**Background**
A rental firm hires out laser welding stations to sheet-metal shops by the month. It needs a floor-standing laser welding robot with a welding head, seam camera and monitor. Units move often, work two shifts in spatter and dust, and get knocked. Laser, chiller, control cabinet and table already exist.

**Goals**
- Carry 6 kg at the tool flange, welding head included, through a 3 g emergency stop.
- Weld anywhere out to 1.4 m from the robot's upright axis, on a table 700 mm high whose edge stands 600 mm from that axis.
- Turn through at least 300° about that axis, at 140°/s.
- Weave the spot over a width of at least 5 mm, and cover it with argon at 15 l/min.
- Show the operator the seam live.
- Let the operator change a dirty cover glass by hand.
- After an arm is swapped on site, meet its taught seams within 2 mm before any touch-up.
- Stop the beam if the fibre is loose, the water fails or the supply drops.

**Constraints**
- Floor area: 650 × 650 mm, bolted down. Total mass: 350 kg at most.
- Tool flange to ISO 9409-1-40-4-M6, so that other heads fit.
- The laser arrives at 1070 nm through a QBH fibre plug. Cooling water is at 4 bar. The cabinet takes 380 V three-phase. The monitor is the firm's 8-inch type with a VESA 75 mount.
- 200 units a year, at a shop cost of about 12,000 dollars without laser, chiller, table and cabinet.
- The maker is a machine builder with a jobbing workshop. Tooling for the whole product may cost 40,000 dollars, and its largest mill takes work 500 mm wide.

# The design

**What the arm has to hold**

1. *Load cases.* The stop gives 6 × 9.81 × 3 ≈ 180 N at the head. The steady worst case is full stretch, where arm and payload load the shoulder with an estimated 340 N m, still to be weighed. The shoulder drive can peak at 1,029 N m, while the unit's own weight resists tipping with only 298 × 9.81 × 0.27 ≈ 790 N m. The four floor anchors are therefore needed.

**Getting over a 700 mm table**

2. *A jointed six-axis arm.* A gantry over a 1.4 m radius would need legs far outside the 650 mm square.

3. *Link lengths.* The shoulder lies 180 mm out, the upper arm is 635 mm, and the forearm 725 mm with a 90 mm offset. Reach to the wrist centre is 180 + 635 + √(725² + 90²) ≈ 1,546 mm.

4. *A 390 mm pedestal.* With the head pointing down, the focus lies 272 mm below the wrist centre, so the wrist stands at 972 mm. An arm on the floor has its shoulder at 370 mm, and at full stretch stays below table height until 850 mm out. It would hit the table. On the pedestal the shoulder is at 760 mm and the arm passes over.

5. *A welded pedestal.* It has a Ø320 × 8 column, four ribs and two plates. At 540 mm wide it doesn't fit the mill, so the top stays as rolled and the robot's feet are shimmed on site. That costs fitting time whenever an arm is swapped.

**Six drives, no balancer**

6. *Waist.* A solid reducer would force the harness round the outside through the whole swing. A hollow cycloidal reducer lets it rise through a Ø36 bore, with the motor beside it on a 25:95 spur pair. The ratio is 32.54 × 3.8 = 123.7, so 140°/s needs 2,885 rpm. The 1.5 kW, 4.8 N m motor is rated at about 2,980 rpm.

7. *Shoulder and elbow.* A spring balancer would allow a smaller shoulder reducer, but adds pivots and cost. The 126:1 reducer is rated at 412 N m against the 340, so the balancer goes. The elbow gives 2.39 × 126 × 0.8 = 241 N m against an estimated 100.

8. *Wrist.* Motors behind the elbow would need nested shafts through the forearm. Two 0.62 kg motors in the fork cost only 1.24 × 9.81 × 1.24 ≈ 15 N m at the shoulder, so they sit there and drive by toothed belts. The head's mass lies about 160 mm from the bend axis and 120 mm from the twist axis. That asks 9.4 and 7.1 N m of drives rated 17.9 and 16 N m.

9. *End stops.* Waist, shoulder and elbow end on steel pins under polyurethane sleeves. The Ø14 stem bends at about 14³ / 6 × 750 ≈ 340 N m, so a runaway costs a pin and not a casting.

**Iron up to the elbow, aluminium beyond it**

10. *Materials.* Base, turret and upper arm are ductile iron, which is stiff and holds the pressed stop pins. Elbow housing, forearm tube and fork are A356, because their weight acts far from the shoulder and iron is 2.6 times as heavy.

11. *Sand casting.* Patterns for six castings suit 200 a year. Die-casting dies for housings of this size would take the tooling budget several times over.

**Keeping the focus inside the gas**

12. *Weaving.* Moving the whole arm to weave would shake 6 kg on long links. Two scanning mirrors move only the beam: 100 × tan 2° ≈ ±3.5 mm across, and about the same along.

13. *Focal length.* The f 100 lens puts the focus 12 mm below the nozzle's Ø14 mouth. An f 200 lens would put it 112 mm below, where the argon has mixed with air. The price is a cover glass only 76 mm from the weld pool.

14. *Camera.* A camera at the side would see the seam at a slant and need its own room beside the nozzle. This one looks through the second mirror, which reflects 1070 nm and passes visible light.

15. *Cover glasses.* Each sits in a drawer held by two captive thumb screws. A nose on the tongue stops it from going home upside down.

16. *Interlock.* The laser's loop runs through the chiller's flow switch, the fibre plug's contacts and a relay in the head that drops without supply. The processor can drop the relay but can't hold it.

**Swapping an arm between sites**

17. *Position.* Two Ø10 dowels place the base on the pedestal. Keyways across axes 1 to 4 and the twist, and a pin at the bend, set each zero. Under the base and within the head, paired dowels enter one round hole and one slot, so that scatter in their pitch can't jam them.

18. *Leads.* The harness goes up the waist, through the upper arm and a Ø17 tube in the roll axis. Fibre, water and purge air run outside in a sleeve that is clipped to the fork, so most of their weight stays off the head. The shield gas runs beside it.

**Making**

- Castings: sand-cast with cores, then milled where other parts and screws seat.
- Wrist body and most head parts: milled 6061. They need fits on several sides, so a casting would save little cutting.
- Shafts, hubs and sleeves: turned; the waist and roll gears are hobbed in 42CrMo4.
- Arm covers, elbow box and monitor holder: laser-cut, and bent where needed. The holder carries the VESA 75 pattern.
- Bought: motors, reducers, bearings, seals, scanners, optics, sockets and fittings.

**Assembly and service**

1. Weld and drill the pedestal; press in its dowels.
2. Press the cable tube into the base, screw the waist reducer under the turret, lower both and screw up from below.
3. Bolt the base to the pedestal. Fit motor 1, the shoulder drive and its stops, then the upper arm.
4. Build the elbow on the bench with drives 3 and 4, and hang it on the arm.
5. Press the bend dowels into the bare wrist body, so that no pressing force crosses the reducer's bearings; build the wrist in the fork.
6. Join forearm tube and fork, pull in the harness, grease, and set the zeros.
7. Build the head in clean air, close it with the keypad, and bolt it on.

In service the socket plate comes out on a coil of slack. The encoder battery has its own lid and is changed with the cabinet on, beside an arm that could start. The cabinet's stop switch must therefore take a padlock, so that the drives' power stays off while the encoders stay supplied.

**Check against the brief**

- *6 kg:* met on the estimated masses; shoulder 340 of 412 N m. A further 6 kg hung beside the head would use up that margin.
- *3 g stop:* to be tested, motor brake included. At the twist the stop asks 180 × 0.12 ≈ 22 N m, and with the twist axis level the head's weight adds 7.1, which makes 29 N m. A 50:1 reducer of size 17 has a peak of only 23 N m. The twist therefore has the 100:1 reducer of the same size, for which makers' tables give a peak of about 37 N m; the price is half the top speed, 275°/s.
- *1.4 m over the table:* met. At seam height the wrist reaches 1,529 mm, so the spot, 109 mm off the wrist's axis, reaches at least 1,420 mm. At the table's near edge the elbow closes to about 24°, and its limit is 13°.
- *300° at 140°/s:* the drive and stops allow 340° at that speed. The outer sleeve is drawn about 1,300 mm long between floor and upper arm. With the upper arm at its drawn lean, the ends there come up to √(796² + 981²) ≈ 1,260 mm apart as the waist turns, and about 1,320 mm when the arm leans further out, with the turret between them, so it must be lengthened and guided, then tested over the whole turn. The other axes' top speeds run their motors above rated speed (shoulder 160 / 6 × 126 = 3,360 rpm) and need testing.
- *5 mm weave:* met; 7 mm, or 6 mm after trimming up to 0.5 mm of mirror error.
- *Argon cover:* to be tested. Flow leaves at 1.6 m/s.
- *Live seam picture:* camera and monitor are there; sharpness through the laser's lens is to be tested.
- *Glass changed by hand:* met with a spare loaded drawer, as the seal over the glass is pressed in.
- *2 mm after a swap:* to be tested. Key play in the first three axes alone gives about 0.9 mm at full reach, and play in the base's slot adds 0.04 × 1,420 / 291 ≈ 0.2 mm. The slot takes up scatter along the line between the foot dowels. Across that line the holes in base and pedestal must still match closely, as 0.1 mm there moves the spot by about 0.5 mm. Shims 0.1 mm uneven over the feet's 260 mm add 0.1 × 1,420 / 260 ≈ 0.5 mm. Added up regardless of direction, that makes 2.1 mm, and play in the last three axes comes on top, so holes and shims need closer limits, still to be set.
- *Beam stop:* wired for all three faults; to be tested.
- *Floor area:* met, 540 × 580 mm. *Mass:* 298 kg estimated, to be weighed.
- *Frequent moves:* open. The M10 eye bolt carries 230 kg, less than the whole unit, which still needs lifting points on its pedestal.
- *Two shifts in dust, spatter and knocks:* not shown. Gears and optics are sealed, but no gasket is drawn under the fork's covers or lid, and the hoses beside the nozzle lie bare. Both need protecting, the reducers' life has to be worked out, and knocks are to be tested.
- *Flange, QBH and VESA 75:* met, with four M6 on a 40 mm circle, a bought QBH receiver and holes 75 mm apart. *4 bar water and cabinet supply:* to be tested.
- *500 mm mill:* met; only the pedestal is wider, and it isn't milled.
- *Cost and tooling:* not costed, so neither limit is shown; parts and patterns must be priced before release. Sand castings, catalogue drives, the welded pedestal and the missing balancer serve them.
- *Known limit:* the head can meet the fork, so the controller's zones stop the twist at −98° and +130° from the welding pose, and the bend at −80°. Each angle holds only while the other axis stays in that pose: with the twist at +130°, a bend of +71° is still within its range and would drive the head's adapter plate into the fork. The zones must therefore limit both angles together. Those limits have still to be worked out and tested before the robot runs.

The lockable stop switch belongs to your cabinet and isn't part of the model that follows. Which switch fits has still to be worked out from the cabinet's circuit. No unit should go out on hire until its cabinet has the switch.

design.py (build123d, millimetres) builds the pieces and their assembly, and ends with product, the parts list, where each made piece names the folder of its shop programs. Its other words: bodies: what moves as one, the first standing still; joins: how the copies of a body hold; joints: a tree, each at 0 in the pose drawn; couples: gears, screws, belts and cables; cables: drawn only; order: each copy with the way it comes from, and how far; show: about six seconds of the product at work; stands: false if it is held, hung or bolted down; mounted: what a wall, door or bench holds; yearly: how many are made in a year; spec: the ratings, loads, sizes and flows of such a product; drives: what moves each axis; tools: tool points with their payload; unit: two parts of one bought reducer or screw. Part 1 of 7:

FILE: design.py
"""Six-axis laser welding robot on its pedestal, with wobble head, camera and monitor."""
import functools
import math
from typing import NamedTuple

from build123d import *


# ---------------------------------------------------------------- axes and pose
PEDESTAL_H = 390
SHOULDER_H = 370  # above the base's face
SHOULDER_OUT = 180
UPPER_ARM = 635
ELBOW_OFFSET = 90
FOREARM = 725
FLANGE_OUT = 92
LEAN = 26  # upper arm, from upright
PITCH = 31  # forearm, below level
TWIST = -5
WAIST_RANGE = 170
SHOULDER_BACK, SHOULDER_FORWARD = -85, 155  # from upright
ELBOW_SHUT, ELBOW_OPEN = 13, 183  # between upper arm and forearm
ROLL_RANGE, BEND_RANGE, TWIST_RANGE = 170, 130, 180  # roll and twist: what fibre and hoses allow
SCAN_ACROSS, SCAN_ALONG = 1, 1.4  # the beam swings 2 times as far as the first mirror and 1.41 times as far as the second: 3.5 mm each way at the spot

# ---------------------------------------------------------------- shop sizes
FIT = 0.04  # off a pilot's or shaft's diameter
PRESS = 0.01  # on a bearing's journal, or off a small seat
TIGHT = 0.02  # off a larger bearing's seat
RUN = 0.1  # play inside a bought unit
LEAD_IN = 0.5
STOCK = 3  # on cast faces that are machined
DRAFT = 1.5
POINT = 0.3  # a drill's cone, in diameters
RING_DEPTH, RING_WIDTH = 0.78, 1.35  # of an O-ring's groove, in cords
SEAL_GRIP = 0.2  # on a lip seal's rubber jacket
FLOAT = 0.3  # between a loose bearing and its shoulder
SLOT_PLAY = 0.5  # each way along a dowel's slot
ZERO_KEY, ZERO_DEPTH, ZERO_PAD = 12, 16, 24
THREAD = {2: 0.4, 2.5: 0.45, 3: 0.5, 4: 0.7, 5: 0.8, 6: 1, 8: 1.25, 10: 1.5, 12: 1.75, 16: 2}
CLEARANCE = {2: 2.4, 2.5: 2.9, 3: 3.4, 4: 4.5, 5: 5.5, 6: 6.6, 8: 9, 10: 11, 12: 13.5, 16: 18}
COUNTERBORE = {2: 4, 3: 6, 4: 8, 5: 9.5, 6: 11}
CAP_HEAD = {3: (5.5, 2.5), 4: (7, 3), 5: (8.5, 4), 6: (10, 5), 8: (13, 6), 10: (16, 8), 12: (18, 10), 16: (24, 14)}  # head, key
BUTTON_HEAD = {2.5: (4.7, 1.4, 1.5), 3: (5.7, 1.65, 2), 4: (7.6, 2.2, 2.5), 5: (9.5, 2.75, 3)}  # head, height, key
FLAT_HEAD, COUNTERSINK = {3: (6.72, 2)}, {3: 6.8}  # head, key
SIDES = {"+X": (1, 0, 0), "-X": (-1, 0, 0), "+Y": (0, 1, 0), "-Y": (0, -1, 0), "+Z": (0, 0, 1), "-Z": (0, 0, -1)}
UP = (Align.CENTER, Align.CENTER, Align.MIN)
DOWN = (Align.CENTER, Align.CENTER, Align.MAX)
CENTRE = ((0, 0),)


# ---------------------------------------------------------------- patterns and features
def polar(r, angle, about=(0, 0)):
    return (about[0] + r * math.cos(math.radians(angle)), about[1] + r * math.sin(math.radians(angle)))


def ring(circle, count, start=0, about=(0, 0)):
    return tuple(polar(circle / 2, start + 360 * k / count, about) for k in range(count))


def grid(w, h, about=(0, 0)):
    return tuple((about[0] + i * w / 2, about[1] + j * h / 2) for i in (-1, 1) for j in (-1, 1))


def way(side):
    return 1 if side[0] == "+" else -1


def spot(side, level, point=(0, 0)):
    """A point on a face that looks to that side; the point's two numbers are the other two axes, in order."""
    a, b = point
    return {"X": (level, a, b), "Y": (a, level, b), "Z": (a, b, level)}[side[1]]


def facing(side, level, point=(0, 0)):
    return Plane(spot(side, level, point), x_dir=(0, 1, 0) if side[1] == "X" else (1, 0, 0), z_dir=SIDES[side])


class Cut(NamedTuple):
    """A machined feature that goes in from one side: face, spigot, pocket, keyway, slot, seat, lead-in, groove, drill, sink, countersink, ream, tap, or thread (in a bored hole)."""
    kind: str
    side: str
    level: float
    points: tuple
    d: float  # with a size: twice the corner radius
    depth: float
    inner: float = 0  # the hole that is there before; on a spigot, the spigot; on a countersink, its mouth
    size: tuple = None
    through: bool = False
    fine: float = 0  # the pitch of a fine thread
    line: object = None  # of a groove or slot: gives the face whose edge lies so far outside its middle

    @property
    def pitch(self):
        return self.fine or THREAD[self.d]


def faced(side, level, d, at=(0, 0), stock=STOCK, inner=0, size=None):
    return Cut("face", side, level + way(side) * stock, (at,), d, stock, inner, size)


def lead_in(side, level, d, at=(0, 0), size=None):
    """The chamfer of a slot, or of a seat that is bored from the other side."""
    return Cut("lead-in", side, level, (at,), d, 2 * LEAD_IN, size=size)


def ring_room(side, level, o_ring, at):
    """The counterbore for an O-ring (bore, cord) round a pilot."""
    bore, cord = o_ring
    return Cut("pocket", side, level, (at,), bore + 2 * RING_WIDTH * cord, RING_DEPTH * cord, bore - 2 * STOCK)


def groove(side, level, cord, line, at=(0, 0)):
    """The groove for an O-ring in a flat face."""
    return Cut("groove", side, level, (at,), RING_WIDTH * cord, RING_DEPTH * cord, line=line)


def round_groove(side, level, o_ring):
    bore, cord = o_ring
    return groove(side, level, cord, lambda out: Face(Wire.make_circle((bore + cord) / 2 + out)))


def keyway(side, level, radii, about=(0, 0), sign=1, width=ZERO_KEY, depth=ZERO_DEPTH):
    """A radial slot H7, from its round end out through the rim. An axis has one in either link, out of the welding spatter; at its zero a setting key h6 lies on the flanks of both.
    The key's play of 0.03 leaves the waist 0.015 degrees, the shoulder 0.02 and the elbow 0.025"""
    start, end = radii[0], radii[1] + width / 2
    return Cut("keyway", side, level, ((about[0] + sign * (start + end) / 2, about[1]),), 0.87 * width, depth, size=(end - start, width))


def zero_pad(radii, about, parting, level, low=-ZERO_PAD / 2, high=ZERO_PAD / 2):
    """The pad for a keyway behind a hub that lies along x"""
    crest = radii[1] + 1
    pad = rounded_box(ZERO_PAD, high - low, 3, (about[0] + crest - ZERO_PAD / 2, about[1] + (low + high) / 2), Plane.YZ.offset(parting))
    extrude(pad, level - parting, taper=1)
    extrude(pad, math.copysign(4, parting - level), taper=10)


def zero_cuts(side, level, radii, about):
    return [faced(side, level, ZERO_PAD + 8, (about[0] + radii[1] - 5, about[1]), STOCK + 1), keyway(side, level, radii, about)]


class Pins(NamedTuple):
    """A pattern of dowels ISO 2338, pressed by half their length into one piece; the other piece slides over them."""
    points: tuple
    d: float
    length: float

    def reamed(self, side, level):
        return [Cut("ream", side, level, self.points, self.d, self.length / 2 + 0.5)]

    def slotted(self, side, level, play=FIT):
        """In the piece that slides over two dowels: a reamed hole places it on the second, and a slot that points at this hole clocks it on the first"""
        (first, second), (hole,) = self.points, self.reamed(side, level)
        x, y, _ = facing(side, level, first).to_local_coords(Vector(spot(side, level, second))).normalized() * SLOT_PLAY
        slot = Cut("slot", side, level, (first,), self.d + play, hole.depth, line=lambda out: hull((-x, -y), out, (x, y), out))
        return [hole._replace(points=(second,)), slot]

    def about(self, a, b):
        return self._replace(points=tuple((x + a, y + b) for x, y in self.points))

    def on(self, frame, side, level):
        """The dowels' places in a face on that level."""
        return [frame * facing(side, level - way(side) * self.length / 2, p).location for p in self.points]


class Bolts(NamedTuple):
    """A pattern of screws; grip is what lies between the head and the thread."""
    points: tuple
    size: float
    length: float
    grip: float
    standard: str = "ISO4762"

    def clear(self, side, level, sink=0):
        hole = Cut("drill", side, level - way(side) * sink, self.points, CLEARANCE[self.size], self.grip, through=True)
        if self.standard == "ISO10642":
            return [hole._replace(kind="countersink", inner=COUNTERSINK[self.size])]
        return [Cut("sink", side, level, self.points, COUNTERBORE[self.size], sink), hole] if sink else [hole]

    def tapped(self, side, level, through=0):
        depth = through or self.length - self.grip + 1.5 * THREAD[self.size] + 0.5
        return [Cut("tap", side, level, self.points, self.size, depth, through=bool(through))]

    def about(self, a, b):
        return self._replace(points=tuple((x + a, y + b) for x, y in self.points))

    def on(self, frame, side, level):
        """The screws' places, with their heads on that level."""
        return [frame * facing(side, level, p).location for p in self.points]


def outline(corners, plane=Plane.XY):
    """A face through corners (u, v); a third number rounds the corner, or chamfers it if it is negative."""
    corners, ends = [c for c, before in zip(corners, corners[-1:] + corners) if math.dist(c[:2], before[:2]) > 1e-6], []
    for k, corner in enumerate(corners):
        here, size = Vector(*corner[:2]), corner[2] if len(corner) > 2 else 0
        back, on = ((Vector(*corners[i % len(corners)][:2]) - here).normalized() for i in (k - 1, k + 1))
        half = math.radians(back.get_angle(on)) / 2
        cut = size / math.tan(half) if size > 0 else -size
        crown = here + (back + on).normalized() * (size / math.sin(half) - size) if size > 0 else None
        ends.append((here + back * cut, crown, here + on * cut))
    edges = []
    for (a, crown, b), (following, _, _) in zip(ends, ends[1:] + ends[:1]):
        if (b - a).length > 1e-6:
            edges.append(Edge.make_line(a, b) if crown is None else Edge.make_three_point_arc(a, crown, b))
        if (following - b).length > 1e-6:
            edges.append(Edge.make_line(b, following))
    face = Face(Wire(edges))
    return plane * (face if face.normal_at().Z > 0 else -face)


def turned(profile, at=Plane.XY, mode=Mode.ADD):
    """Revolves a profile of (radius, height) about the plane's normal."""
    revolve(at * outline(profile, Plane.XZ), Axis(at.origin, at.z_dir), mode=mode)


def hull(a, ra, b, rb, plane=Plane.XY):
    """Two circles and their tangents."""
    span = math.dist(a, b)
    heading, flare = math.degrees(math.atan2(b[1] - a[1], b[0] - a[0])), math.degrees(math.acos((ra - rb) / span))
    first = Edge.make_three_point_arc(polar(ra, heading + flare, a), polar(ra, heading + 180, a), polar(ra, heading - flare, a))
    second = Edge.make_three_point_arc(polar(rb, heading - flare, b), polar(rb, heading, b), polar(rb, heading + flare, b))
    return plane * Face(Wire([first, Edge.make_line(first @ 1, second @ 0), second, Edge.make_line(second @ 1, first @ 0)]))


def rounded_box(w, h, r, at=(0, 0), plane=Plane.XY):
    return outline([(at[0] + i * w / 2, at[1] + j * h / 2, r) for i, j in ((-1, -1), (1, -1), (1, 1), (-1, 1))], plane)


def cutter(cut):
    r, depth = cut.d / 2, cut.depth + (0.2 if cut.through else 0)
    with BuildPart() as tool:
        if cut.kind == "groove":
            extrude(cut.line(r), -depth)
            extrude(cut.line(-r), -depth, mode=Mode.SUBTRACT)
        elif cut.kind == "slot":
            extrude(cut.line(r), -depth)
        elif cut.kind == "lead-in" and cut.size:
            extrude(rounded_box(*(v + 2 * LEAD_IN for v in cut.size), r + LEAD_IN), -depth, taper=45)
        elif cut.size:
            extrude(rounded_box(*cut.size, r), -depth)
        elif cut.kind == "spigot":
            turned([(0, 0), (r, 0), (r, -depth), (cut.inner / 2, -depth), (cut.inner / 2, -STOCK, -LEAD_IN), (0, -STOCK)])
        elif cut.kind == "seat":
            turned([(0, 0), (r + LEAD_IN, 0), (r, -LEAD_IN), (r, -depth), (0, -depth)])
        elif cut.kind == "lead-in":
            turned([(0, 0), (r + LEAD_IN, 0), (r - LEAD_IN, -depth), (0, -depth)])
        elif cut.kind == "countersink":
            turned([(0, 0), (cut.inner / 2, 0), (r, r - cut.inner / 2), (r, -depth), (0, -depth)])
        elif cut.kind == "tap" and not cut.through:
            core, floor = r - cut.pitch / 2, depth + 2 * cut.pitch
            turned([(0, 0), (r, 0), (r, -depth), (core, -depth), (core, -floor), (0, -floor - 2 * core * POINT)])
        elif cut.kind in ("drill", "ream") and not cut.through:
            turned([(0, 0), (r, 0), (r, -depth), (0, -depth - cut.d * POINT)])
        else:
            Cylinder(r, depth, align=DOWN)
    return tool.part


def machined(cuts, turn=Location()):
    tools = [turn * facing(cut.side, cut.level, p).location * tool for cut in cuts for tool in [cutter(cut)] for p in cut.points]
    if tools:
        add(tools, mode=Mode.SUBTRACT)


def ridged(side, level, pull, half):
    """Trims a casting's face that lies along the pull to a ridge on the parting, down to the level at half its width."""
    out, along, slope = Vector(SIDES[side]), Vector(SIDES[pull]), math.tan(math.radians(1))
    crest = Vector(spot(side, level)) + out * half * slope
    for sign in (1, -1):
        split(bisect_by=Plane(crest, z_dir=out + along * sign * slope), keep=Keep.BOTTOM)


def post(side, start, end, at, d, taper=DRAFT, mode=Mode.ADD):
    """A round boss with draft."""
    height = abs(end - start)
    turned([(0, 0), (d / 2 + height * math.tan(math.radians(taper)), 0), (d / 2, height), (0, height)], facing(side, start, at), mode)


def teeth(module, count, plane):
    """An involute wheel of 20 degrees, with a tooth on +x."""
    pitch, angle = module * count / 2, math.radians(20)
    base, tip, root = pitch * math.cos(angle), pitch + module, pitch - 1.25 * module
    involute = lambda r: math.tan(a := math.acos(min(base / r, 1))) - a
    half = lambda r: math.degrees((math.pi * module / 2 - BACKLASH * module) / (2 * pitch) + involute(pitch) - involute(r))
    foot, edges = max(base, root), []
    for k in range(count):
        at = 360 * k / count
        for sign in (-1, 1):
            edges.append(Edge.make_three_point_arc(*[polar(r, at + sign * half(r)) for r in (foot, pitch, tip)]))
            if foot > root:
                edges.append(Edge.make_line(polar(root, at + sign * half(foot)), polar(foot, at + sign * half(foot))))
        edges.append(Edge.make_three_point_arc(*[polar(tip, at + s * half(tip)) for s in (-1, 0, 1)]))
        edges.append(Edge.make_three_point_arc(*[polar(root, at + a) for a in (half(foot), 180 / count, 360 / count - half(foot))]))
    face = Face(Wire(edges))
    return plane * (face if face.normal_at().Z > 0 else -face)


def strip(corners, t, r):
    """The section of a bent sheet whose middle runs through the corners."""
    left, right = [], []
    for k, corner in enumerate(corners):
        here = Vector(*corner)
        before = (here - Vector(*corners[k - 1])).normalized() if k else None
        after = (Vector(*corners[k + 1]) - here).normalized() if k < len(corners) - 1 else before
        before = after if before is None else before
        turn, across = before.cross(after).Z, Vector(0, 0, 1).cross((before + after).normalized())
        across *= t / 2 / (before + after).normalized().dot(after)
        left.append((*tuple(here + across)[:2], 0 if abs(turn) < 1e-6 else r if turn > 0 else r + t))
        right.append((*tuple(here - across)[:2], 0 if abs(turn) < 1e-6 else r + t if turn > 0 else r))
    return left + right[::-1]


# ---------------------------------------------------------------- bought drives
class Servo(NamedTuple):
    """AC servo with spring brake and absolute encoder; flange face on z = 0, shaft toward +z, plugs toward +y."""
    name: str
    side: float
    corner: float
    flange: float
    stator: float
    brake: float
    cap: float
    pilot: float
    pilot_h: float
    circle: float
    screw: float
    shaft: float
    shaft_l: float
    key: float  # 0: a flat
    plug: float  # 0: flying leads
    grams: int

    def bolts(self, length):
        return Bolts(ring(self.circle, 4, 45), self.screw, length, self.flange)


BIG = Servo("AC servo motor 1.5 kW 4.8 Nm 110 flange, 24 V brake, 17-bit encoder", 110, 147, 12, 118, 32, 35, 95, 5, 130, 8, 19, 40, 6, 30, 7600)
MEDIUM = Servo("AC servo motor 750 W 2.39 Nm 80 flange, 24 V brake, 17-bit encoder", 80, 105, 8, 70, 42, 23, 70, 3, 90, 6, 19, 35, 6, 16, 3100)
SMALL = Servo("AC servo motor 200 W 0.64 Nm 60 flange, 24 V brake, 17-bit encoder", 60, 81, 7, 50, 32, 20, 50, 3, 70, 5, 14, 30, 5, 13, 1300)
TINY = Servo("AC servo motor 100 W 0.32 Nm 40 flange, 24 V brake, 17-bit encoder", 40, 54, 5, 52, 27, 16, 30, 2.5, 46, 3, 8, 15, 0, 0, 620)
BIG_RING, MEDIUM_RING, SMALL_RING = (BIG.pilot, 2), (MEDIUM.pilot, 1.5), (SMALL.pilot, 1.5)  # they keep the gears' grease in
SHAFT_THREAD, SHAFT_THREAD_L = 6, 16  # DIN 332 DR M6, in the shafts of 19
FLAT = 0.5  # depth of the flat on a shaft of 8
BACKLASH = 0.06  # in modules


class Cycloid(NamedTuple):
    """Two-stage cycloidal reducer; the case's flange seats on z = 0, the carrier's face looks toward +z."""
    name: str
    flange: float
    flange_t: float
    pilot: float
    back: float
    nose: float
    carrier: float
    out: float
    bore: float
    case_bolts: Bolts
    out_bolts: Bolts
    o_ring: tuple
    ratio: float
    grams: int


WAIST_RV = Cycloid("hollow cycloidal reducer 50C, 32.54:1, 490 Nm", 222, 22, 182, 10, 65, 150, 75, 60,
                   Bolts(ring(203, 8, 22.5), 10, 35, 22), Bolts(ring(116, 6), 12, 35, 16), (184, 2), 32.54, 14600)
SHOULDER_RV = Cycloid("cycloidal reducer 42N, 126:1, 412 Nm", 159, 14, 128, 34, 22, 112, 30, 34,
                      Bolts(ring(144, 12, 15), 8, 30, 14), Bolts(ring(84, 9, 90), 10, 35, 16), (130, 1.5), 126, 6300)
ELBOW_RV = Cycloid("cycloidal reducer 25N, 126:1, 245 Nm", 133, 12, 106, 35, 19, 94, 27, 34,
                   Bolts(ring(120, 12, 15), 6, 25, 12), Bolts(ring(72, 9, 90), 8, 30, 14), (108, 1.5), 126, 3800)
PILOT_DEPTH = 4  # of a carrier in its link
INPUT_END, INPUT_BORE = 5, 18  # of a solid reducer's input gear, and the way for it through the carrier
CARRIER_PLUG = Bolts(CENTRE, 12, 12, 0, "ISO4026")  # it shuts the hole through which the input gear's screw is tightened


class Wave(NamedTuple):
    """Strain wave reducer with crossed roller bearing; the flange runs from z = 0, the output looks toward +z."""
    name: str
    flange: float
    flange_t: float
    rear: float
    back: float
    front: float
    nose: float
    output: float
    out: float
    spline: float
    shaft: float
    shaft_l: float
    bore: float
    case_bolts: Bolts
    out_bolts: Bolts
    ratio: int
    grams: int


ROLL_HD = Wave("hollow strain wave reducer size 25, 50:1, 39 Nm", 110, 14, 86, 12, 90, 26, 75, 42, 63, 34, 32, 24,
               Bolts(ring(102, 8, 0), 4, 25, 14), Bolts(ring(58, 8, 0), 5, 20, 12), 50, 1440)
# The bend's output has eight screws of class 12.9 at 7.5 kN, which hold 99 N m by friction on greasy faces against a peak of 51, and two dowels that bear 240 N m more.
# The dowels stand above and below, where the mitre gear leaves no room for a head. They are pressed into the bare wrist body, down to an anvil in the sleeve's bore, and the reducer slides over them
BEND_RING = ring(33, 10, 90)
BEND_PINS = Pins(BEND_RING[::5], 5, 12)
BEND_HD = Wave("flat strain wave reducer size 20, 80:1, 24 Nm, input shaft on two ball bearings", 70, 6, 0, 0, 57, 21, 50, 24, 49, 8, 13, 0,
               Bolts(ring(64, 8, 22.5), 3, 12, 6), Bolts(tuple(p for p in BEND_RING if p not in BEND_PINS.points), 5, 12, 6), 80, 520)
TWIST_HD = Wave("flat strain wave reducer size 17, 100:1, 16 Nm", 62, 11, 50, 22, 0, 11, 48, 16, 42, 8, 55, 0,
                Bolts(ring(56, 8, 22.5), 3, 16, 11), Bolts(ring(37, 8, 22.5), 3, 10, 5), 100, 460)
BEARING_6805, BEARING_688 = (25, 37, 7, 28.8), (8, 16, 5, 10.6)  # bore, outside, width, over the inner ring; these and the 6201 are sealed (2RS)
BEARING_6201, BEARING_6810 = (12, 32, 10, 18.4), (50, 65, 7, 55)
BEND_BEARINGS = (0, BEND_HD.nose - 10 + RUN)  # in the unit's case and in its output
# End stops: a necked pin of tough steel, pressed home in ductile iron, under a polyurethane sleeve; it meets a solid lug on the other link. A drive at its peak leaves the stem elastic (200 N m).
# A runaway (up to 190 J) crushes the sleeve and bends the stem, at 340 N m. That takes 16 to 34 kN, against 90 kN to shear it, and puts 310 MPa at most on the seat's edge,
# which bears 480, and 60 MPa into the elbow's aluminium lugs. A bent pin is changed.
STOP_D, STOP_SEAT, STOP_STEM, STOP_BOSS = 20, 32, 14, 36
BUFFER_D, BUFFER_H, BUFFER_BORE = 28, 16, 13.7


def stop_seats(side, level, *points):
    return Cut("ream", side, level, points, STOP_D, STOP_SEAT)


def stop_pin(sleeves):
    """z = 0 on its seat's face."""
    r, top = STOP_D / 2 + 0.015, sleeves * BUFFER_H + 1
    return [(0, -STOP_SEAT), (r, -STOP_SEAT, -1), (r, 0), (STOP_STEM / 2, 0, -1), (STOP_STEM / 2, top, -1), (0, top)]


GREASE_PLUG = Bolts(CENTRE, 10, 10, -1, "ISO4026")  # sunk under the curved skin


def grease_port(x, about, angle, r, length):
    """A way into the grease room of a hub that lies along x: the place of its mouth, where a nipple stands in for the plug, and its cuts"""
    way_in = Cut("drill", "+Y", 0, CENTRE, GREASE_PLUG.size - THREAD[GREASE_PLUG.size], length, through=True)
    cuts = [way_in, *GREASE_PLUG.tapped("+Y", 0)] if length > 2 * GREASE_PLUG.length else GREASE_PLUG.tapped("+Y", 0, length)  # a thin wall is tapped through
    return Pos(x, *about) * Rot(angle, 0, 0) * Pos(0, r, 0), cuts


CONDUIT_D = 25
CLIP_BORE, CLIP_W, CLIP_OUT, CLIP_UP = 24, 15, 24, 16  # a P-clip whose lining squeezes conduit or sleeve: its ring lies that far beside its screw and above its foot
CLIP_BOLT = Bolts(CENTRE, 6, 12, 2)
TUBE_PROUD = 5  # of a cable tube, for its grommet

# ---------------------------------------------------------------- pedestal
FLOOR_W, FLOOR_L, FLOOR_T = 540, 580, 20
ANCHORS, ANCHOR_D = grid(470, 470), 22
TOP_D, TOP_T, VENT_D = 540, 25, 80  # the welded pedestal is too large for the mill: its top stays as rolled, and the feet are shimmed on site
COLUMN_D, COLUMN_WALL = 320, 8
COLUMN_H = PEDESTAL_H - FLOOR_T - TOP_T
RIB_W, RIB_T = 100, 25

# ---------------------------------------------------------------- base
FOOT_SPAN, FOOT_T, FOOT_LOBE, FOOT_BLEND = 260, 18, 31, 60
FOOT_SEAT, WASHER_T = 16, 3
FOOT_BOLTS = Bolts(grid(FOOT_SPAN, FOOT_SPAN), 16, 40, FOOT_SEAT + WASHER_T)
FOOT_PINS = Pins(((-103, 103), (103, -103)), 10, 20)  # a robot that is changed finds its taught seams again
DRUM_R, DRUM_H, DRUM_WALL = 123.5, 184, 8
CUP_R = 114  # round the reducer
TURRET_Z = 187
DECK_TOP = TURRET_Z - WAIST_RV.out + PILOT_DEPTH
DECK_SEAT = TURRET_Z - WAIST_RV.out - WAIST_RV.out_bolts.grip
SOCKET_BOX_W, SOCKET_BOX_Y, SOCKET_BOX_H = 160, 198, 140
SOCKET_Z = 74
ARCH_Y, ARCH_Z, BAY_CORNER, BAY_EDGE = 60, 88, 5, 4  # the cables' way from the socket box through the drum; the radii of the box's room
PLATE_W, PLATE_H, PLATE_T = 152, 118, 5
PLATE_BOLTS = Bolts(grid(135, 102), 5, 12, PLATE_T)
SOCKETS, SOCKET_CUTOUT, SOCKET_LEVERS = ((34.5, 0), (-34.5, 0)), (35, 86), 57  # Han 16B bulkhead housings for power and for signals
SOCKET_BOLTS, SOCKET_INSERT = Bolts(grid(32, 103), 4, 8, 4), 12
# The encoders' cell comes out with a lid of its own in the socket box's left side
HATCH_X, HATCH_AT, HATCH_WINDOW, HATCH_LID, HATCH_T = -82.5, (155, 84), (40, 84), (64, 96), 3
HATCH_BOLTS = Bolts(grid(52, 70), 4, 10, HATCH_T)
BATTERY_BOARD, BATTERY_STANDOFF = (32, 76), 10
BATTERY_BOLTS = Bolts(grid(22, 66), 3, 6, 1.6, "ISO7380")
STANDOFF_D, STANDOFF_H, BOARD_T = 4.2, 8, 1.6
CELL_D, CELL_L = 14.5, 50.5
CELL_HOLDER, CELL_Z, CELL_PINS = (17, 57, 12), 9, 52
CELL_PEGS, CELL_PEG_D = ((6, 23.25), (-6, -23.25)), 2.65
WAIST_STOP, WAIST_STOP_Z, WAIST_STOP_BOSS, WAIST_SLEEVES = (0, 163), 147, 40, 2
EARTH_BOLT = Bolts(((97, 112),), 8, 12, 0)
BOND_BOLT = Bolts(((0, 36),), 6, 10, 1)  # the harness's earth core ends here, on bare metal
BASE_CLIP, BASE_CLIP_Z = (CLIP_OUT, 84), 56
WAIST_TUBE_D, WAIST_TUBE_WALL, WAIST_TUBE_L, WAIST_PIPE = 40, 2, 170, 42.4  # turned at both ends from pipe 42.4 x 3.2
WAIST_TUBE_Z, WAIST_JOURNAL, WAIST_TUBE_PRESS = DECK_SEAT - TUBE_PROUD, 20, 0.06
CARRIER_SEAT = DECK_TOP - PILOT_DEPTH
WAIST_TUBE_PROFILE = [(WAIST_TUBE_D / 2 - WAIST_TUBE_WALL, 0), ((WAIST_TUBE_D + WAIST_TUBE_PRESS) / 2, 0, -LEAD_IN), ((WAIST_TUBE_D + WAIST_TUBE_PRESS) / 2, CARRIER_SEAT - WAIST_TUBE_Z),
                      (WAIST_PIPE / 2, CARRIER_SEAT - WAIST_TUBE_Z), (WAIST_PIPE / 2, WAIST_TUBE_L - WAIST_JOURNAL), (WAIST_TUBE_D / 2, WAIST_TUBE_L - WAIST_JOURNAL), (WAIST_TUBE_D / 2, WAIST_TUBE_L - 2),
                      (WAIST_TUBE_D / 2 - 0.7, WAIST_TUBE_L), (WAIST_TUBE_D / 2 - WAIST_TUBE_WALL, WAIST_TUBE_L)]  # the last cone leads the seal's lip on
DECK_RING = (85, 2)  # under the carrier, inside its screws
OUTLET_ANGLE, OUTLET_Z, OUTLET_R, OUTLET_RIB = 150, 103.5, 25.5, 18  # old grease leaves the lowest point through a rib under the deck
OUTLET_PLUG, OUTLET_FACE, OUTLET_STEP = Bolts(((0, OUTLET_Z),), 10, 10, 0, "ISO4026"), 122, 36
OUTLET_CUTS = [Cut("drill", "+X", OUTLET_FACE, OUTLET_PLUG.points, OUTLET_PLUG.size - THREAD[OUTLET_PLUG.size], OUTLET_STEP), *OUTLET_PLUG.tapped("+X", OUTLET_FACE),
               Cut("drill", "+X", OUTLET_FACE - OUTLET_STEP, OUTLET_PLUG.points, 7, OUTLET_FACE - OUTLET_STEP - OUTLET_R)]
DRAINS = Cut("drill", "+Z", DECK_TOP, ring(190, 4, 45), 9, 14, through=True)  # they also hold the casting on the mill
BASE_CUTS = [
    faced("-Z", 0, 60, (0, 19), size=(340, 380)),
    faced("-Z", DECK_SEAT, 140),
    *WAIST_RV.out_bolts.clear("-Z", DECK_SEAT),
    Cut("drill", "-Z", 0, FOOT_BOLTS.points, CLEARANCE[16], FOOT_T, through=True),
    *EARTH_BOLT.tapped("-Z", 0, FOOT_T),
    *FOOT_PINS.slotted("-Z", 0),
    *BOND_BOLT.tapped("-Z", DECK_SEAT),
    faced("-Z", BASE_CLIP_Z, 26, BASE_CLIP),
    *CLIP_BOLT.about(*BASE_CLIP).tapped("-Z", BASE_CLIP_Z),
    faced("+Z", DRUM_H, 250, inner=2 * CUP_R - 4),
    keyway("+Z", DRUM_H, (CUP_R - ZERO_KEY / 2, DRUM_R), sign=-1),
    Cut("seat", "+Z", DECK_TOP, CENTRE, WAIST_RV.carrier, PILOT_DEPTH),
    Cut("seat", "+Z", CARRIER_SEAT, CENTRE, WAIST_TUBE_D, WAIST_RV.out_bolts.grip, through=True),
    round_groove("+Z", CARRIER_SEAT, DECK_RING),
    Cut("sink", "+Z", FOOT_T + 1, FOOT_BOLTS.points, 34, FOOT_T + 1 - FOOT_SEAT),
    Cut("sink", "+Z", FOOT_T + 1, EARTH_BOLT.points, 18, FOOT_T + 1 - FOOT_SEAT),
    faced("+Z", WAIST_STOP_Z, WAIST_STOP_BOSS + 6, WAIST_STOP),
    faced("+Y", SOCKET_BOX_Y, 22, (0, SOCKET_BOX_H / 2), 7, size=(SOCKET_BOX_W + 20, SOCKET_BOX_H + 20)),
    Cut("pocket", "+Y", SOCKET_BOX_Y, ((0, SOCKET_Z),), 22, 11, size=(122, 92), through=True),
    *PLATE_BOLTS.about(0, SOCKET_Z).tapped("+Y", SOCKET_BOX_Y, 11),
    faced("-X", HATCH_X, 22, (HATCH_AT[0], HATCH_AT[1] + 5), 5, size=(HATCH_LID[0] + 20, HATCH_LID[1] + 16)),
    Cut("pocket", "-X", HATCH_X, (HATCH_AT,), 22, 11, size=HATCH_WINDOW, through=True),
    *HATCH_BOLTS.about(*HATCH_AT).tapped("-X", HATCH_X, 11),
]
BASE_HOLES = [stop_seats("+Z", WAIST_STOP_Z, WAIST_STOP), Cut("drill", "+Z", CARRIER_SEAT, (polar(OUTLET_R, OUTLET_ANGLE),), 6, CARRIER_SEAT - OUTLET_Z)]

# ---------------------------------------------------------------- turret: z = 0 on its underside
SHOULDER_AT = (-SHOULDER_OUT, SHOULDER_H - TURRET_Z)
RIM_R, RIM_T = 125, 21
GEAR_DRUM_R, GEAR_ROOM_R = 93, 80
GEAR_FLOOR, GEAR_ROOF, TURRET_DECK = 25, 49, 67
WAIST_MODULE, WAIST_PINION_Z, WAIST_WHEEL_Z = 1.5, 25, 95
WAIST_MOTOR_ANGLE = 105
WAIST_MOTOR_AT = polar(WAIST_MODULE * (WAIST_PINION_Z + WAIST_WHEEL_Z) / 2, WAIST_MOTOR_ANGLE)
BIG_BOLTS = BIG.bolts(20)
BARREL_R, BARREL_LEFT, BARREL_RIGHT, BARREL_WALL = 85, -62, 60, 8
SHOULDER_MOTOR_X = -2
NECK_HALF = 57
NECK = [(-181, 0), (-181, 19, 3), (-165, 23, 4), (-168, 42, 25), (-226, 114), (-180, 183), (-101, 160), (-99, 70, 10), (-80, 50), (-80, 0)]
LIP_R, NECK_RIB, NECK_RECESS = 179, 12, [(-275, 30, 4), (-165, 30, 4), (-165, 125), (-275, 125, 4)]  # the front is set back between two ribs
BARREL_BAND, EAR_START = -48, -22
NECK_POCKET = [(-150, 32, 8), (-153, 88, 8), (-112, 100, 8), (-110, 32, 8)]
DOG_AT, DOG_SIZE, DOG_H, DOG_SEAT = (0, -157), (24, 32), 44, 14  # it meets the stop on the base; let in and screwed on so that the underside can be faced
DOG_BOLT = Bolts(CENTRE, 10, 45, 31)
DOG_CUTS = [Cut("sink", "-Z", -DOG_H, CENTRE, 17, DOG_H - DOG_BOLT.grip), *DOG_BOLT.clear("-Z", -DOG_BOLT.grip)]
SHOULDER_STOP_R, SHOULDER_STOP_GAP = 100, 23.5
SHOULDER_STOPS = tuple(polar(SHOULDER_STOP_R, 90 + a, SHOULDER_AT) for a in (SHOULDER_FORWARD + SHOULDER_STOP_GAP, SHOULDER_BACK - SHOULDER_STOP_GAP))
EYE_THREAD = 17
EYE_AT, EYE_Z = (14, -SHOULDER_OUT), SHOULDER_AT[1] + 93
CLAMP_AT, CLAMP_Z = (-136, -34), 18
CLAMP_BOLT, CLAMP_HEAD_Z = Bolts((CLAMP_AT,), 8, 65, 10, "ISO4017"), -28  # threaded to its head and screwed through the lug from below, it is the stud for the clamp's nut
WAIST_SEAL = (WAIST_TUBE_D, 55, 7)
# The shoulder is greased from the rear, away from its motor: in low through the stop's ear, out at the top
SHOULDER_PORT_X = -15
SHOULDER_PORTS = [grease_port(SHOULDER_PORT_X, SHOULDER_STOPS[1], -8, STOP_BOSS / 2 + 1, 77), grease_port(SHOULDER_PORT_X, SHOULDER_AT, 65, BARREL_R, 39)]
WAIST_ZERO, SHOULDER_ZERO, ELBOW_ZERO = (113, RIM_R), (77, 95), (64, 80)  # the keyways' radii
WAIST_PLUG = Bolts(((52, 52),), 8, 10, 0, "ISO4026")
RIM_FIXING = Cut("tap", "-Z", 0, tuple(polar(106, a) for a in (0, -45, -135, 180)), 8, GEAR_FLOOR + 2, through=True)  # they hold the casting on the mill
BIG_RING_H = RING_DEPTH * BIG_RING[1]
SHOULDER_WALL = SHOULDER_MOTOR_X - BARREL_LEFT - SHOULDER_RV.back - 1
TURRET_CUTS = [
    faced("-Z", 0, 2 * RIM_R + 4, stock=6, inner=2 * GEAR_ROOM_R - 4),
    Cut("seat", "-Z", 0, CENTRE, WAIST_RV.pilot, WAIST_RV.back + 1, 2 * GEAR_ROOM_R),
    *WAIST_RV.case_bolts.tapped("-Z", 0),
    RIM_FIXING,
    keyway("-Z", 0, WAIST_ZERO, sign=-1),
    Cut("pocket", "-Z", 0, (DOG_AT,), 5.4, DOG_SEAT, size=tuple(v + RUN for v in DOG_SIZE)),
    Cut("seat", "-Z", GEAR_ROOF, CENTRE, BEARING_6810[1], BEARING_6810[2] + FLOAT),
    Cut("pocket", "-Z", GEAR_ROOF + BEARING_6810[2] + FLOAT, CENTRE, 60, 1),
    *DOG_BOLT.about(*DOG_AT).tapped("-Z", DOG_SEAT),
    faced("+Z", TURRET_DECK, 150, (WAIST_MOTOR_AT[0] / 2, WAIST_MOTOR_AT[1]), 6, size=(190, 166)),
    faced("+Z", TURRET_DECK, 84, stock=6),
    ring_room("+Z", TURRET_DECK, BIG_RING, WAIST_MOTOR_AT),
    Cut("seat", "+Z", TURRET_DECK - BIG_RING_H, (WAIST_MOTOR_AT,), BIG.pilot, BIG.pilot_h + 1 - BIG_RING_H),
    Cut("pocket", "+Z", TURRET_DECK - BIG.pilot_h - 1, (WAIST_MOTOR_AT,), 50, TURRET_DECK - GEAR_ROOF - BIG.pilot_h + 1, through=True),
    Cut("seat", "+Z", TURRET_DECK, CENTRE, WAIST_SEAL[1], WAIST_SEAL[2]),
    Cut("pocket", "+Z", TURRET_DECK - WAIST_SEAL[2], CENTRE, WAIST_TUBE_D + 6, 4, through=True),
    *BIG_BOLTS.about(*WAIST_MOTOR_AT).tapped("+Z", TURRET_DECK),
    *WAIST_PLUG.tapped("+Z", TURRET_DECK, TURRET_DECK - GEAR_ROOF + 2),
    faced("+Z", EYE_Z, 22, EYE_AT, 6, size=(72, 60)),
    Cut("tap", "+Z", EYE_Z, (EYE_AT,), 10, EYE_THREAD + 2, through=True),
    faced("+Z", CLAMP_Z, 12, (CLAMP_AT[0] - 6, CLAMP_AT[1]), 5, size=(34, 46)),
    *CLAMP_BOLT.tapped("-Z", 0, CLAMP_Z + STOCK),
    faced("-X", BARREL_LEFT, 2 * BARREL_R + 4, SHOULDER_AT, inner=SHOULDER_RV.pilot - 12),
    *[faced("-X", BARREL_LEFT, STOP_BOSS + 10, p) for p in SHOULDER_STOPS],
    Cut("seat", "-X", BARREL_LEFT, (SHOULDER_AT,), SHOULDER_RV.pilot, SHOULDER_RV.back + 1),
    Cut("seat", "-X", SHOULDER_MOTOR_X - SHOULDER_WALL, (SHOULDER_AT,), BIG.pilot, SHOULDER_WALL + STOCK, through=True),
    *SHOULDER_RV.case_bolts.about(*SHOULDER_AT).tapped("-X", BARREL_LEFT),
    stop_seats("-X", BARREL_LEFT, *SHOULDER_STOPS),
    *zero_cuts("-X", BARREL_LEFT, SHOULDER_ZERO, SHOULDER_AT),
    faced("+X", SHOULDER_MOTOR_X, BIG.corner + 2, SHOULDER_AT, inner=BIG.pilot - 4),
    ring_room("+X", SHOULDER_MOTOR_X, BIG_RING, SHOULDER_AT),
    lead_in("+X", SHOULDER_MOTOR_X - BIG_RING_H, BIG.pilot, SHOULDER_AT),
    *BIG_BOLTS.about(*SHOULDER_AT).tapped("+X", SHOULDER_MOTOR_X),
]
SHOULDER_INPUT_BOLT, ELBOW_INPUT_BOLT = Bolts(CENTRE, SHAFT_THREAD, 35, 25), Bolts(CENTRE, SHAFT_THREAD, 90, 79)  # each draws its input gear onto the shoulder of the motor's shaft


class Gear(NamedTuple):
    """A keyed spur gear: teeth from z = 0, the hub above them, key and set screw toward +x"""
    module: float
    count: int
    face: float
    hub: float
    hub_l: float
    bore: float
    key: float
    screw: float

    @property
    def profile(self):
        tip, top = self.module * (self.count + 2) / 2, self.face + self.hub_l
        return [(self.bore / 2, 0, -LEAD_IN), (tip, 0), (tip, self.face), (self.hub / 2, self.face), (self.hub / 2, top, -LEAD_IN), (self.bore / 2, top, -LEAD_IN)]

    @property
    def key_top(self):
        return self.bore / 2 + 0.4 * self.key

    @property
    def cuts(self):
        return [Cut("tap", "+X", self.hub / 2, ((0, self.face + self.hub_l / 2),), self.screw, self.hub / 2 - self.key_top + 1, through=True)]

WAIST_WHEEL = Gear(WAIST_MODULE, WAIST_WHEEL_Z, 16, 84, 16, WAIST_RV.bore, 8, 6)
WAIST_PINION = Gear(WAIST_MODULE, WAIST_PINION_Z, 19, 33, 14, BIG.shaft, BIG.key, 4)
ROLL_MODULE, ROLL_WHEEL_Z = 1, 46
ROLL_PINION = Gear(ROLL_MODULE, 38, 14, 28, 10, SMALL.shaft, SMALL.key, 4)
WHEEL_TOP = 44
KEYWAY_PLAY = 0.3

# ---------------------------------------------------------------- upper arm: origin on the shoulder axis, z toward the elbow
ELBOW_FACE = -53  # the elbow reducer's seat
ROOT_IN = BARREL_LEFT - SHOULDER_RV.out + PILOT_DEPTH
TIP_IN = ELBOW_FACE - ELBOW_RV.out + PILOT_DEPTH
ROOT_OUT, ROOT_R, TIP_OUT, TIP_R = -168, 82, -132, 71
ROOT_SEAT = ROOT_IN - PILOT_DEPTH - SHOULDER_RV.out_bolts.grip
TIP_SEAT = TIP_IN - PILOT_DEPTH - ELBOW_RV.out_bolts.grip
ARM_PARTING, ARM_WALL, ARM_CORNER = -112, 6, 14
BEAM = [(20, -55, 55, -90, -166), (470, -38, 59, -81, -149), (UPPER_ARM - 20, -32, 60, -78, -129)]  # z, front, back, inner and outer face
LUG = [(-20, 87, 3), (20, 87, 3), (20, 113, 3), (-20, 113, 3)]
LUG_X, LUG_PADS, LUG_PADS_Z = -67, (46, 20), 99
ELBOW_STOP_R, ELBOW_STOP_GAP = 86, 10.5
ARM_STOP = (0, UPPER_ARM - ELBOW_STOP_R)
ARM_OPENING, ARM_CORED = 104, 76
ROOT_RIM, TIP_RIM = 10, 8  # under the covers; the upper one is thin enough to be fed through its hub's wall
ARM_PAD_RUN = 30  # a pad inside keeps the wall whole where the upper cover's face is milled into the beam
ARM_ROOM_END, ARM_WAY_Y, ARM_WAY_D = UPPER_ARM - 54, 36, 26  # the core blunts the edge over which the trunks enter the upper hub
ARM_COVER_D, ARM_COVER_T, GLAND_D = 128, 4, 25
ARM_COVER_BOLTS = Bolts(ring(116, 4, 45), 5, 12, ARM_COVER_T)
RELIEF_D, RELIEF = 44, 4.5  # cast into both sides of a hub's floor
ARM_HUBS = [(0, ROOT_IN, ROOT_OUT, ROOT_SEAT, ROOT_R, SHOULDER_RV), (UPPER_ARM, TIP_IN, TIP_OUT, TIP_SEAT, TIP_R, ELBOW_RV)]
ARM_ZEROS = [(0, ROOT_IN, SHOULDER_ZERO), (UPPER_ARM, TIP_IN, ELBOW_ZERO)]
ARM_FIXING = [Cut("drill", "+X", inner - PILOT_DEPTH - RELIEF, ((-12, z), (12, z)), 6.6, inner - PILOT_DEPTH - seat - 2 * RELIEF, through=True)
              for z, inner, _, seat, *_ in ARM_HUBS]  # they hold the casting on the mill
ARM_CUTS = [
    *[cut for z, inner, outer, seat, r, unit in ARM_HUBS for cut in (
        faced("+X", inner, 2 * r + 2, (0, z), inner=RELIEF_D - 2),
        Cut("seat", "+X", inner, ((0, z),), unit.carrier, PILOT_DEPTH, RELIEF_D - 2),
        *unit.out_bolts.about(0, z).clear("+X", inner - PILOT_DEPTH),
        faced("-X", outer, 2 * r, (0, z), 5, ARM_CORED - 4),
        Cut("pocket", "-X", outer, ((0, z),), ARM_OPENING, 11, ARM_CORED, through=True),
        faced("-X", seat, ARM_OPENING - 1, (0, z), inner=RELIEF_D - 2),
        *ARM_COVER_BOLTS.about(0, z).tapped("-X", outer, 11))],
    Cut("face", "+X", ROOT_IN + STOCK, ((0, -ROOT_R - 9),), 22, 47, size=(64, 23)),  # the gate's pad
    faced("+X", TIP_IN, STOP_BOSS + 8, ARM_STOP),
    *[cut for z, inner, radii in ARM_ZEROS for cut in zero_cuts("+X", inner, radii, (0, z))],
]
ARM_BOND = (0, -28)  # the arm carries no motor, so an earth core of the trunk ends here
ARM_HOLES = [stop_seats("+X", TIP_IN, ARM_STOP), *BOND_BOLT._replace(points=(ARM_BOND,)).tapped("-X", ROOT_SEAT)]

# ---------------------------------------------------------------- elbow housing: origin on the roll axis above the elbow axis, y to the rear
ELBOW_AT = (0, -ELBOW_OFFSET)
ROLL_FACE, DISC_FRONT, DISC_BACK = -75, 73, 101
HOUSING_R, LOBE_R = 70, 48
ROLL_BARREL = [(HOUSING_R, ROLL_FACE - 6), (HOUSING_R - 1, -45, 60), (53, 35, 80), (50, DISC_FRONT + 4)]
ROLL_ROOM = [(40, ROLL_FACE - 10), (40, -60, 2), (57, -58, 4), (57, -44, 40), (43, 33, 60), (41, 64, 6), (24, 68, 3), (24, DISC_BACK + 10)]
ELBOW_R, ELBOW_STEP, ELBOW_NOSE_R, ELBOW_MOTOR_X = 71, 28, 58, 56
ELBOW_WALL = 17  # under the motor
WEB = [(-68, -25, 10), (-64, -108, 10), (62, -108, 10), (72, -15, 10), (0, 5)]
WEB_HALF = 47
COWL = [(24, -6, -46, 64, 86), (50, -12, -47, 58, 80), (72, -19, -45, 50, 68), (89, -25, -40, 41, 55)]  # x, middle in y and z, half sizes; it ends in a crease
COWL_TIP = [(93, -26.5, -36.5, 36, 48), (105, -31, -30, 29, 36.5), (114, -34, -26, 21, 26), (123, -37, -23, 7, 8)]
COWL_ROOM = [(26, -16, -10, 34, 26), (70, -22, -14, 34, 24), (95, -29, -18, 26, 19), (109, -34, -22, 13, 12)]
MOTOR_BAY, MOTOR_BAY_AT = (108, 108), (10, -ELBOW_OFFSET - 10)
PAD_FRONT, PAD_BACK, PAD_HALF, PAD_Z = -13, 62, 38, 90
# The arm's stop pin meets two cast lugs: the angle of the striking face, and the side on which the lug lies behind it
ELBOW_LUGS = ((180 + ELBOW_SHUT - ELBOW_STOP_GAP, -1), (180 + ELBOW_OPEN + ELBOW_STOP_GAP, 1))
ELBOW_LUG_IN, ELBOW_LUG_OUT, ELBOW_LUG_W, ELBOW_LUG_X = 72, 102, 42, TIP_IN + 4
ROLL_MOTOR_AT = (0, -ROLL_MODULE * (ROLL_WHEEL_Z + ROLL_PINION.count) / 2)
MEDIUM_BOLTS, SMALL_BOLTS = MEDIUM.bolts(16), SMALL.bolts(16)
NOSE_L = 38
NOSE_CIRCLE = 125
NOSE_BOLTS, NOSE_PIN = Bolts(ring(NOSE_CIRCLE, 4, 70), 5, 40, 31), Pins(ring(NOSE_CIRCLE, 1, 115), 4, 10)  # the dowel clocks the ring's keyway
GEAR_COVER_T = 12
GEAR_COVER_BOLTS = Bolts(tuple(polar(61, a) for a in (-30, 30, 90, 150, 210)), 5, 16, 6)
SHEET_T, SHEET_R = 2, 2
BOX_BOLTS = Bolts(grid(40, 36, (0, 25)), 6, 12, SHEET_T)
ELBOW_CLIP, ELBOW_CLIP_X, ELBOW_CLIP_TILT = (44, -4), 95, 35  # for the conduit's end
HOLDER_T, HOLDER_X, HOLDER_BOSS, HOLDER_BOSS_AT = 5, -43, (36, 34), (44, 69)
HOLDER_BOLTS = Bolts(((45, 60), (45, 76)), 6, 16, HOLDER_T)
# The elbow is greased through its barrel, away from its motor; with the forearm hanging, the first port is the inlet and the second, on top, the outlet
ELBOW_PORTS = [grease_port(x, ELBOW_AT, angle, ELBOW_R, 16) for x, angle in ((10, 250), (-12, 335))]
# The roll gears run in semi-fluid grease, shut in by a lip seal on the shaft, the sealed 6805 and O-rings under cover and motor
ROLL_GEAR_FLOOR, SHAFT_SEAL, SHAFT_SEAL_Y = 82, (42, 55, 7), 74
GEAR_COVER_PINS = Pins(ring(120, 2), 4, 10)
ROLL_FILL, ROLL_DRAIN = Bolts((polar(24.5, 135),), 6, 8, 0, "ISO4026"), Bolts(((0, 92),), 6, 8, 0, "ISO4026")
LOBE_BOTTOM = ROLL_MOTOR_AT[1] - LOBE_R
SOCKET_L = 17  # the roll shaft's, over the reducer's input
KEY_PLUG, KEY_PLUG_X = Bolts(((ROLL_FACE + ROLL_HD.shaft_l - SOCKET_L / 2, 0),), 8, 8, 0, "ISO4026"), -69.5  # it shuts the way to the roll shaft's set screw
ELBOW_CUTS = [
    faced("-X", ELBOW_FACE, ELBOW_RV.flange + 5, ELBOW_AT, 12, ELBOW_RV.pilot - 12),
    Cut("seat", "-X", ELBOW_FACE, (ELBOW_AT,), ELBOW_RV.pilot, ELBOW_RV.back + 2, ELBOW_RV.pilot - 6),
    *ELBOW_RV.case_bolts.about(*ELBOW_AT).tapped("-X", ELBOW_FACE),
    *zero_cuts("-X", ELBOW_FACE, ELBOW_ZERO, ELBOW_AT),
    faced("-X", HOLDER_X, 22, HOLDER_BOSS_AT, size=(HOLDER_BOSS[0] + 16, HOLDER_BOSS[1] + 16)),
    *HOLDER_BOLTS.tapped("-X", HOLDER_X, 18),
    faced("+X", ELBOW_MOTOR_X, 22, MOTOR_BAY_AT, size=MOTOR_BAY),
    Cut("seat", "-X", ELBOW_MOTOR_X - ELBOW_WALL, (ELBOW_AT,), MEDIUM.pilot, ELBOW_WALL + STOCK, MEDIUM.pilot - 26, through=True),
    ring_room("+X", ELBOW_MOTOR_X, MEDIUM_RING, ELBOW_AT),
    lead_in("+X", ELBOW_MOTOR_X - RING_DEPTH * MEDIUM_RING[1], MEDIUM.pilot, ELBOW_AT),
    *MEDIUM_BOLTS.about(*ELBOW_AT).tapped("+X", ELBOW_MOTOR_X),
    faced("+X", ELBOW_CLIP_X, 26, ELBOW_CLIP),
    *CLIP_BOLT.about(*ELBOW_CLIP).tapped("+X", ELBOW_CLIP_X),
    faced("-Y", ROLL_FACE - 6, 2 * HOUSING_R + 2, stock=24, inner=2 * HOUSING_R - 20),  # room for the nose ring beside the stop's lug
    faced("-Y", ROLL_FACE, 2 * HOUSING_R + 2, stock=6, inner=76),
    Cut("seat", "-Y", ROLL_FACE, CENTRE, ROLL_HD.rear, 17, 80, through=True),
    *ROLL_HD.case_bolts.tapped("-Y", ROLL_FACE),
    *NOSE_BOLTS.tapped("-Y", ROLL_FACE),
    *NOSE_PIN.reamed("-Y", ROLL_FACE),
    faced("+Y", DISC_BACK, 90, (0, -10), 6, size=(150, 170)),
    Cut("pocket", "+Y", DISC_BACK, CENTRE, 62, DISC_BACK - ROLL_GEAR_FLOOR, 48),
    Cut("pocket", "+Y", DISC_BACK, (ROLL_MOTOR_AT,), 46, DISC_BACK - ROLL_GEAR_FLOOR),
    Cut("seat", "+Y", ROLL_GEAR_FLOOR, CENTRE, SHAFT_SEAL[1], ROLL_GEAR_FLOOR - SHAFT_SEAL_Y, 48),
    *GEAR_COVER_PINS.reamed("+Y", DISC_BACK),
    *GEAR_COVER_BOLTS.tapped("+Y", DISC_BACK),
    faced("+Z", PAD_Z, 22, (0, (PAD_FRONT + PAD_BACK) / 2), 6, size=(2 * PAD_HALF + 14, PAD_BACK - PAD_FRONT + 14)),
    *BOX_BOLTS.tapped("+Z", PAD_Z, 14),
]
ELBOW_HOLES = [*KEY_PLUG.tapped("-X", KEY_PLUG_X, 14), *ROLL_DRAIN.tapped("-Z", LOBE_BOTTOM, 26)]
ROLL_BUSH, BUSH_FLANGE = (20, 22, 3), (28, 1)  # it keeps the cable tube off the shaft
GEAR_COVER_GROOVE = groove("-Y", 0, 2, lambda out: hull((0, 0), 50 + out, ROLL_MOTOR_AT, 42 + out))
SMALL_RING_H = RING_DEPTH * SMALL_RING[1]
GEAR_COVER_CUTS = [  # y = 0 on the housing
    GEAR_COVER_GROOVE,
    *GEAR_COVER_PINS.slotted("-Y", 0),
    Cut("seat", "-Y", 0, CENTRE, BEARING_6805[1], BEARING_6805[2]),
    Cut("pocket", "-Y", BEARING_6805[2], CENTRE, 32, 2),
    Cut("seat", "-Y", GEAR_COVER_T - ROLL_BUSH[2], CENTRE, *ROLL_BUSH[1:], through=True),
    ring_room("+Y", GEAR_COVER_T, SMALL_RING, ROLL_MOTOR_AT),
    Cut("seat", "+Y", GEAR_COVER_T - SMALL_RING_H, (ROLL_MOTOR_AT,), SMALL.pilot, SMALL.pilot_h + 0.5 - SMALL_RING_H),
    Cut("pocket", "+Y", GEAR_COVER_T - SMALL.pilot_h - 0.5, (ROLL_MOTOR_AT,), 42, GEAR_COVER_T - SMALL.pilot_h - 0.5, through=True),
    *SMALL_BOLTS.about(*ROLL_MOTOR_AT).tapped("+Y", GEAR_COVER_T, GEAR_COVER_T),
    *GEAR_COVER_BOLTS.clear("+Y", GEAR_COVER_T, GEAR_COVER_T - GEAR_COVER_BOLTS.grip),
]
GEAR_COVER_HOLES = ROLL_FILL.tapped("+Y", GEAR_COVER_T, GEAR_COVER_T)

# ---------------------------------------------------------------- roll axis: turned pieces, z toward the wrist, but the cable tube's to the rear
ROLL_SEAL, ROLL_SEAL_Z = (ROLL_HD.output, 95, 8), 29
NOSE_R = HOUSING_R - 1
NOSE_RING = [(ROLL_HD.flange / 2 + 0.02, 0, -LEAD_IN), (NOSE_R, 0, -1), (NOSE_R, NOSE_L, -1), (ROLL_SEAL[1] / 2, NOSE_L, -LEAD_IN), (ROLL_SEAL[1] / 2, ROLL_SEAL_Z),
             (46, ROLL_SEAL_Z), (46, 22), (ROLL_HD.flange / 2 + 0.02, 22)]
ROLL_ZERO_R = 51
NOSE_CUTS = [*NOSE_BOLTS.clear("+Z", NOSE_L, NOSE_L - NOSE_BOLTS.grip), keyway("+Z", NOSE_L, (ROLL_ZERO_R, NOSE_R), sign=-1, depth=ZERO_KEY)]
NOSE_HOLES = NOSE_PIN.reamed("-Z", 0)
HUB_R, HUB_L, HUB_RECESS, HUB_SPIGOT, SPIGOT_L = 62, 31, 3, 76, 3
HUB_Y = ROLL_FACE - ROLL_HD.out + HUB_RECESS
ROLL_TUBE_D, ROLL_TUBE_WALL, ROLL_TUBE_L, ROLL_TUBE_SEAT, ROLL_TUBE_IN = ROLL_BUSH[0], 1.5, 246, 19.5, 10  # pressed into the hub against a lip
ROLL_TUBE_Y, ROLL_TUBE_BORE_R = HUB_Y - HUB_RECESS - ROLL_TUBE_IN, ROLL_TUBE_D / 2 - ROLL_TUBE_WALL
ROLL_TUBE_PROFILE = [(ROLL_TUBE_BORE_R, 0), (ROLL_TUBE_SEAT / 2 + 0.015, 0, -0.3), (ROLL_TUBE_SEAT / 2 + 0.015, ROLL_TUBE_IN + 1), (ROLL_TUBE_D / 2, ROLL_TUBE_IN + 1),
                     (ROLL_TUBE_D / 2, ROLL_TUBE_L - 2), (ROLL_TUBE_D / 2 - 0.7, ROLL_TUBE_L), (ROLL_TUBE_BORE_R, ROLL_TUBE_L)]
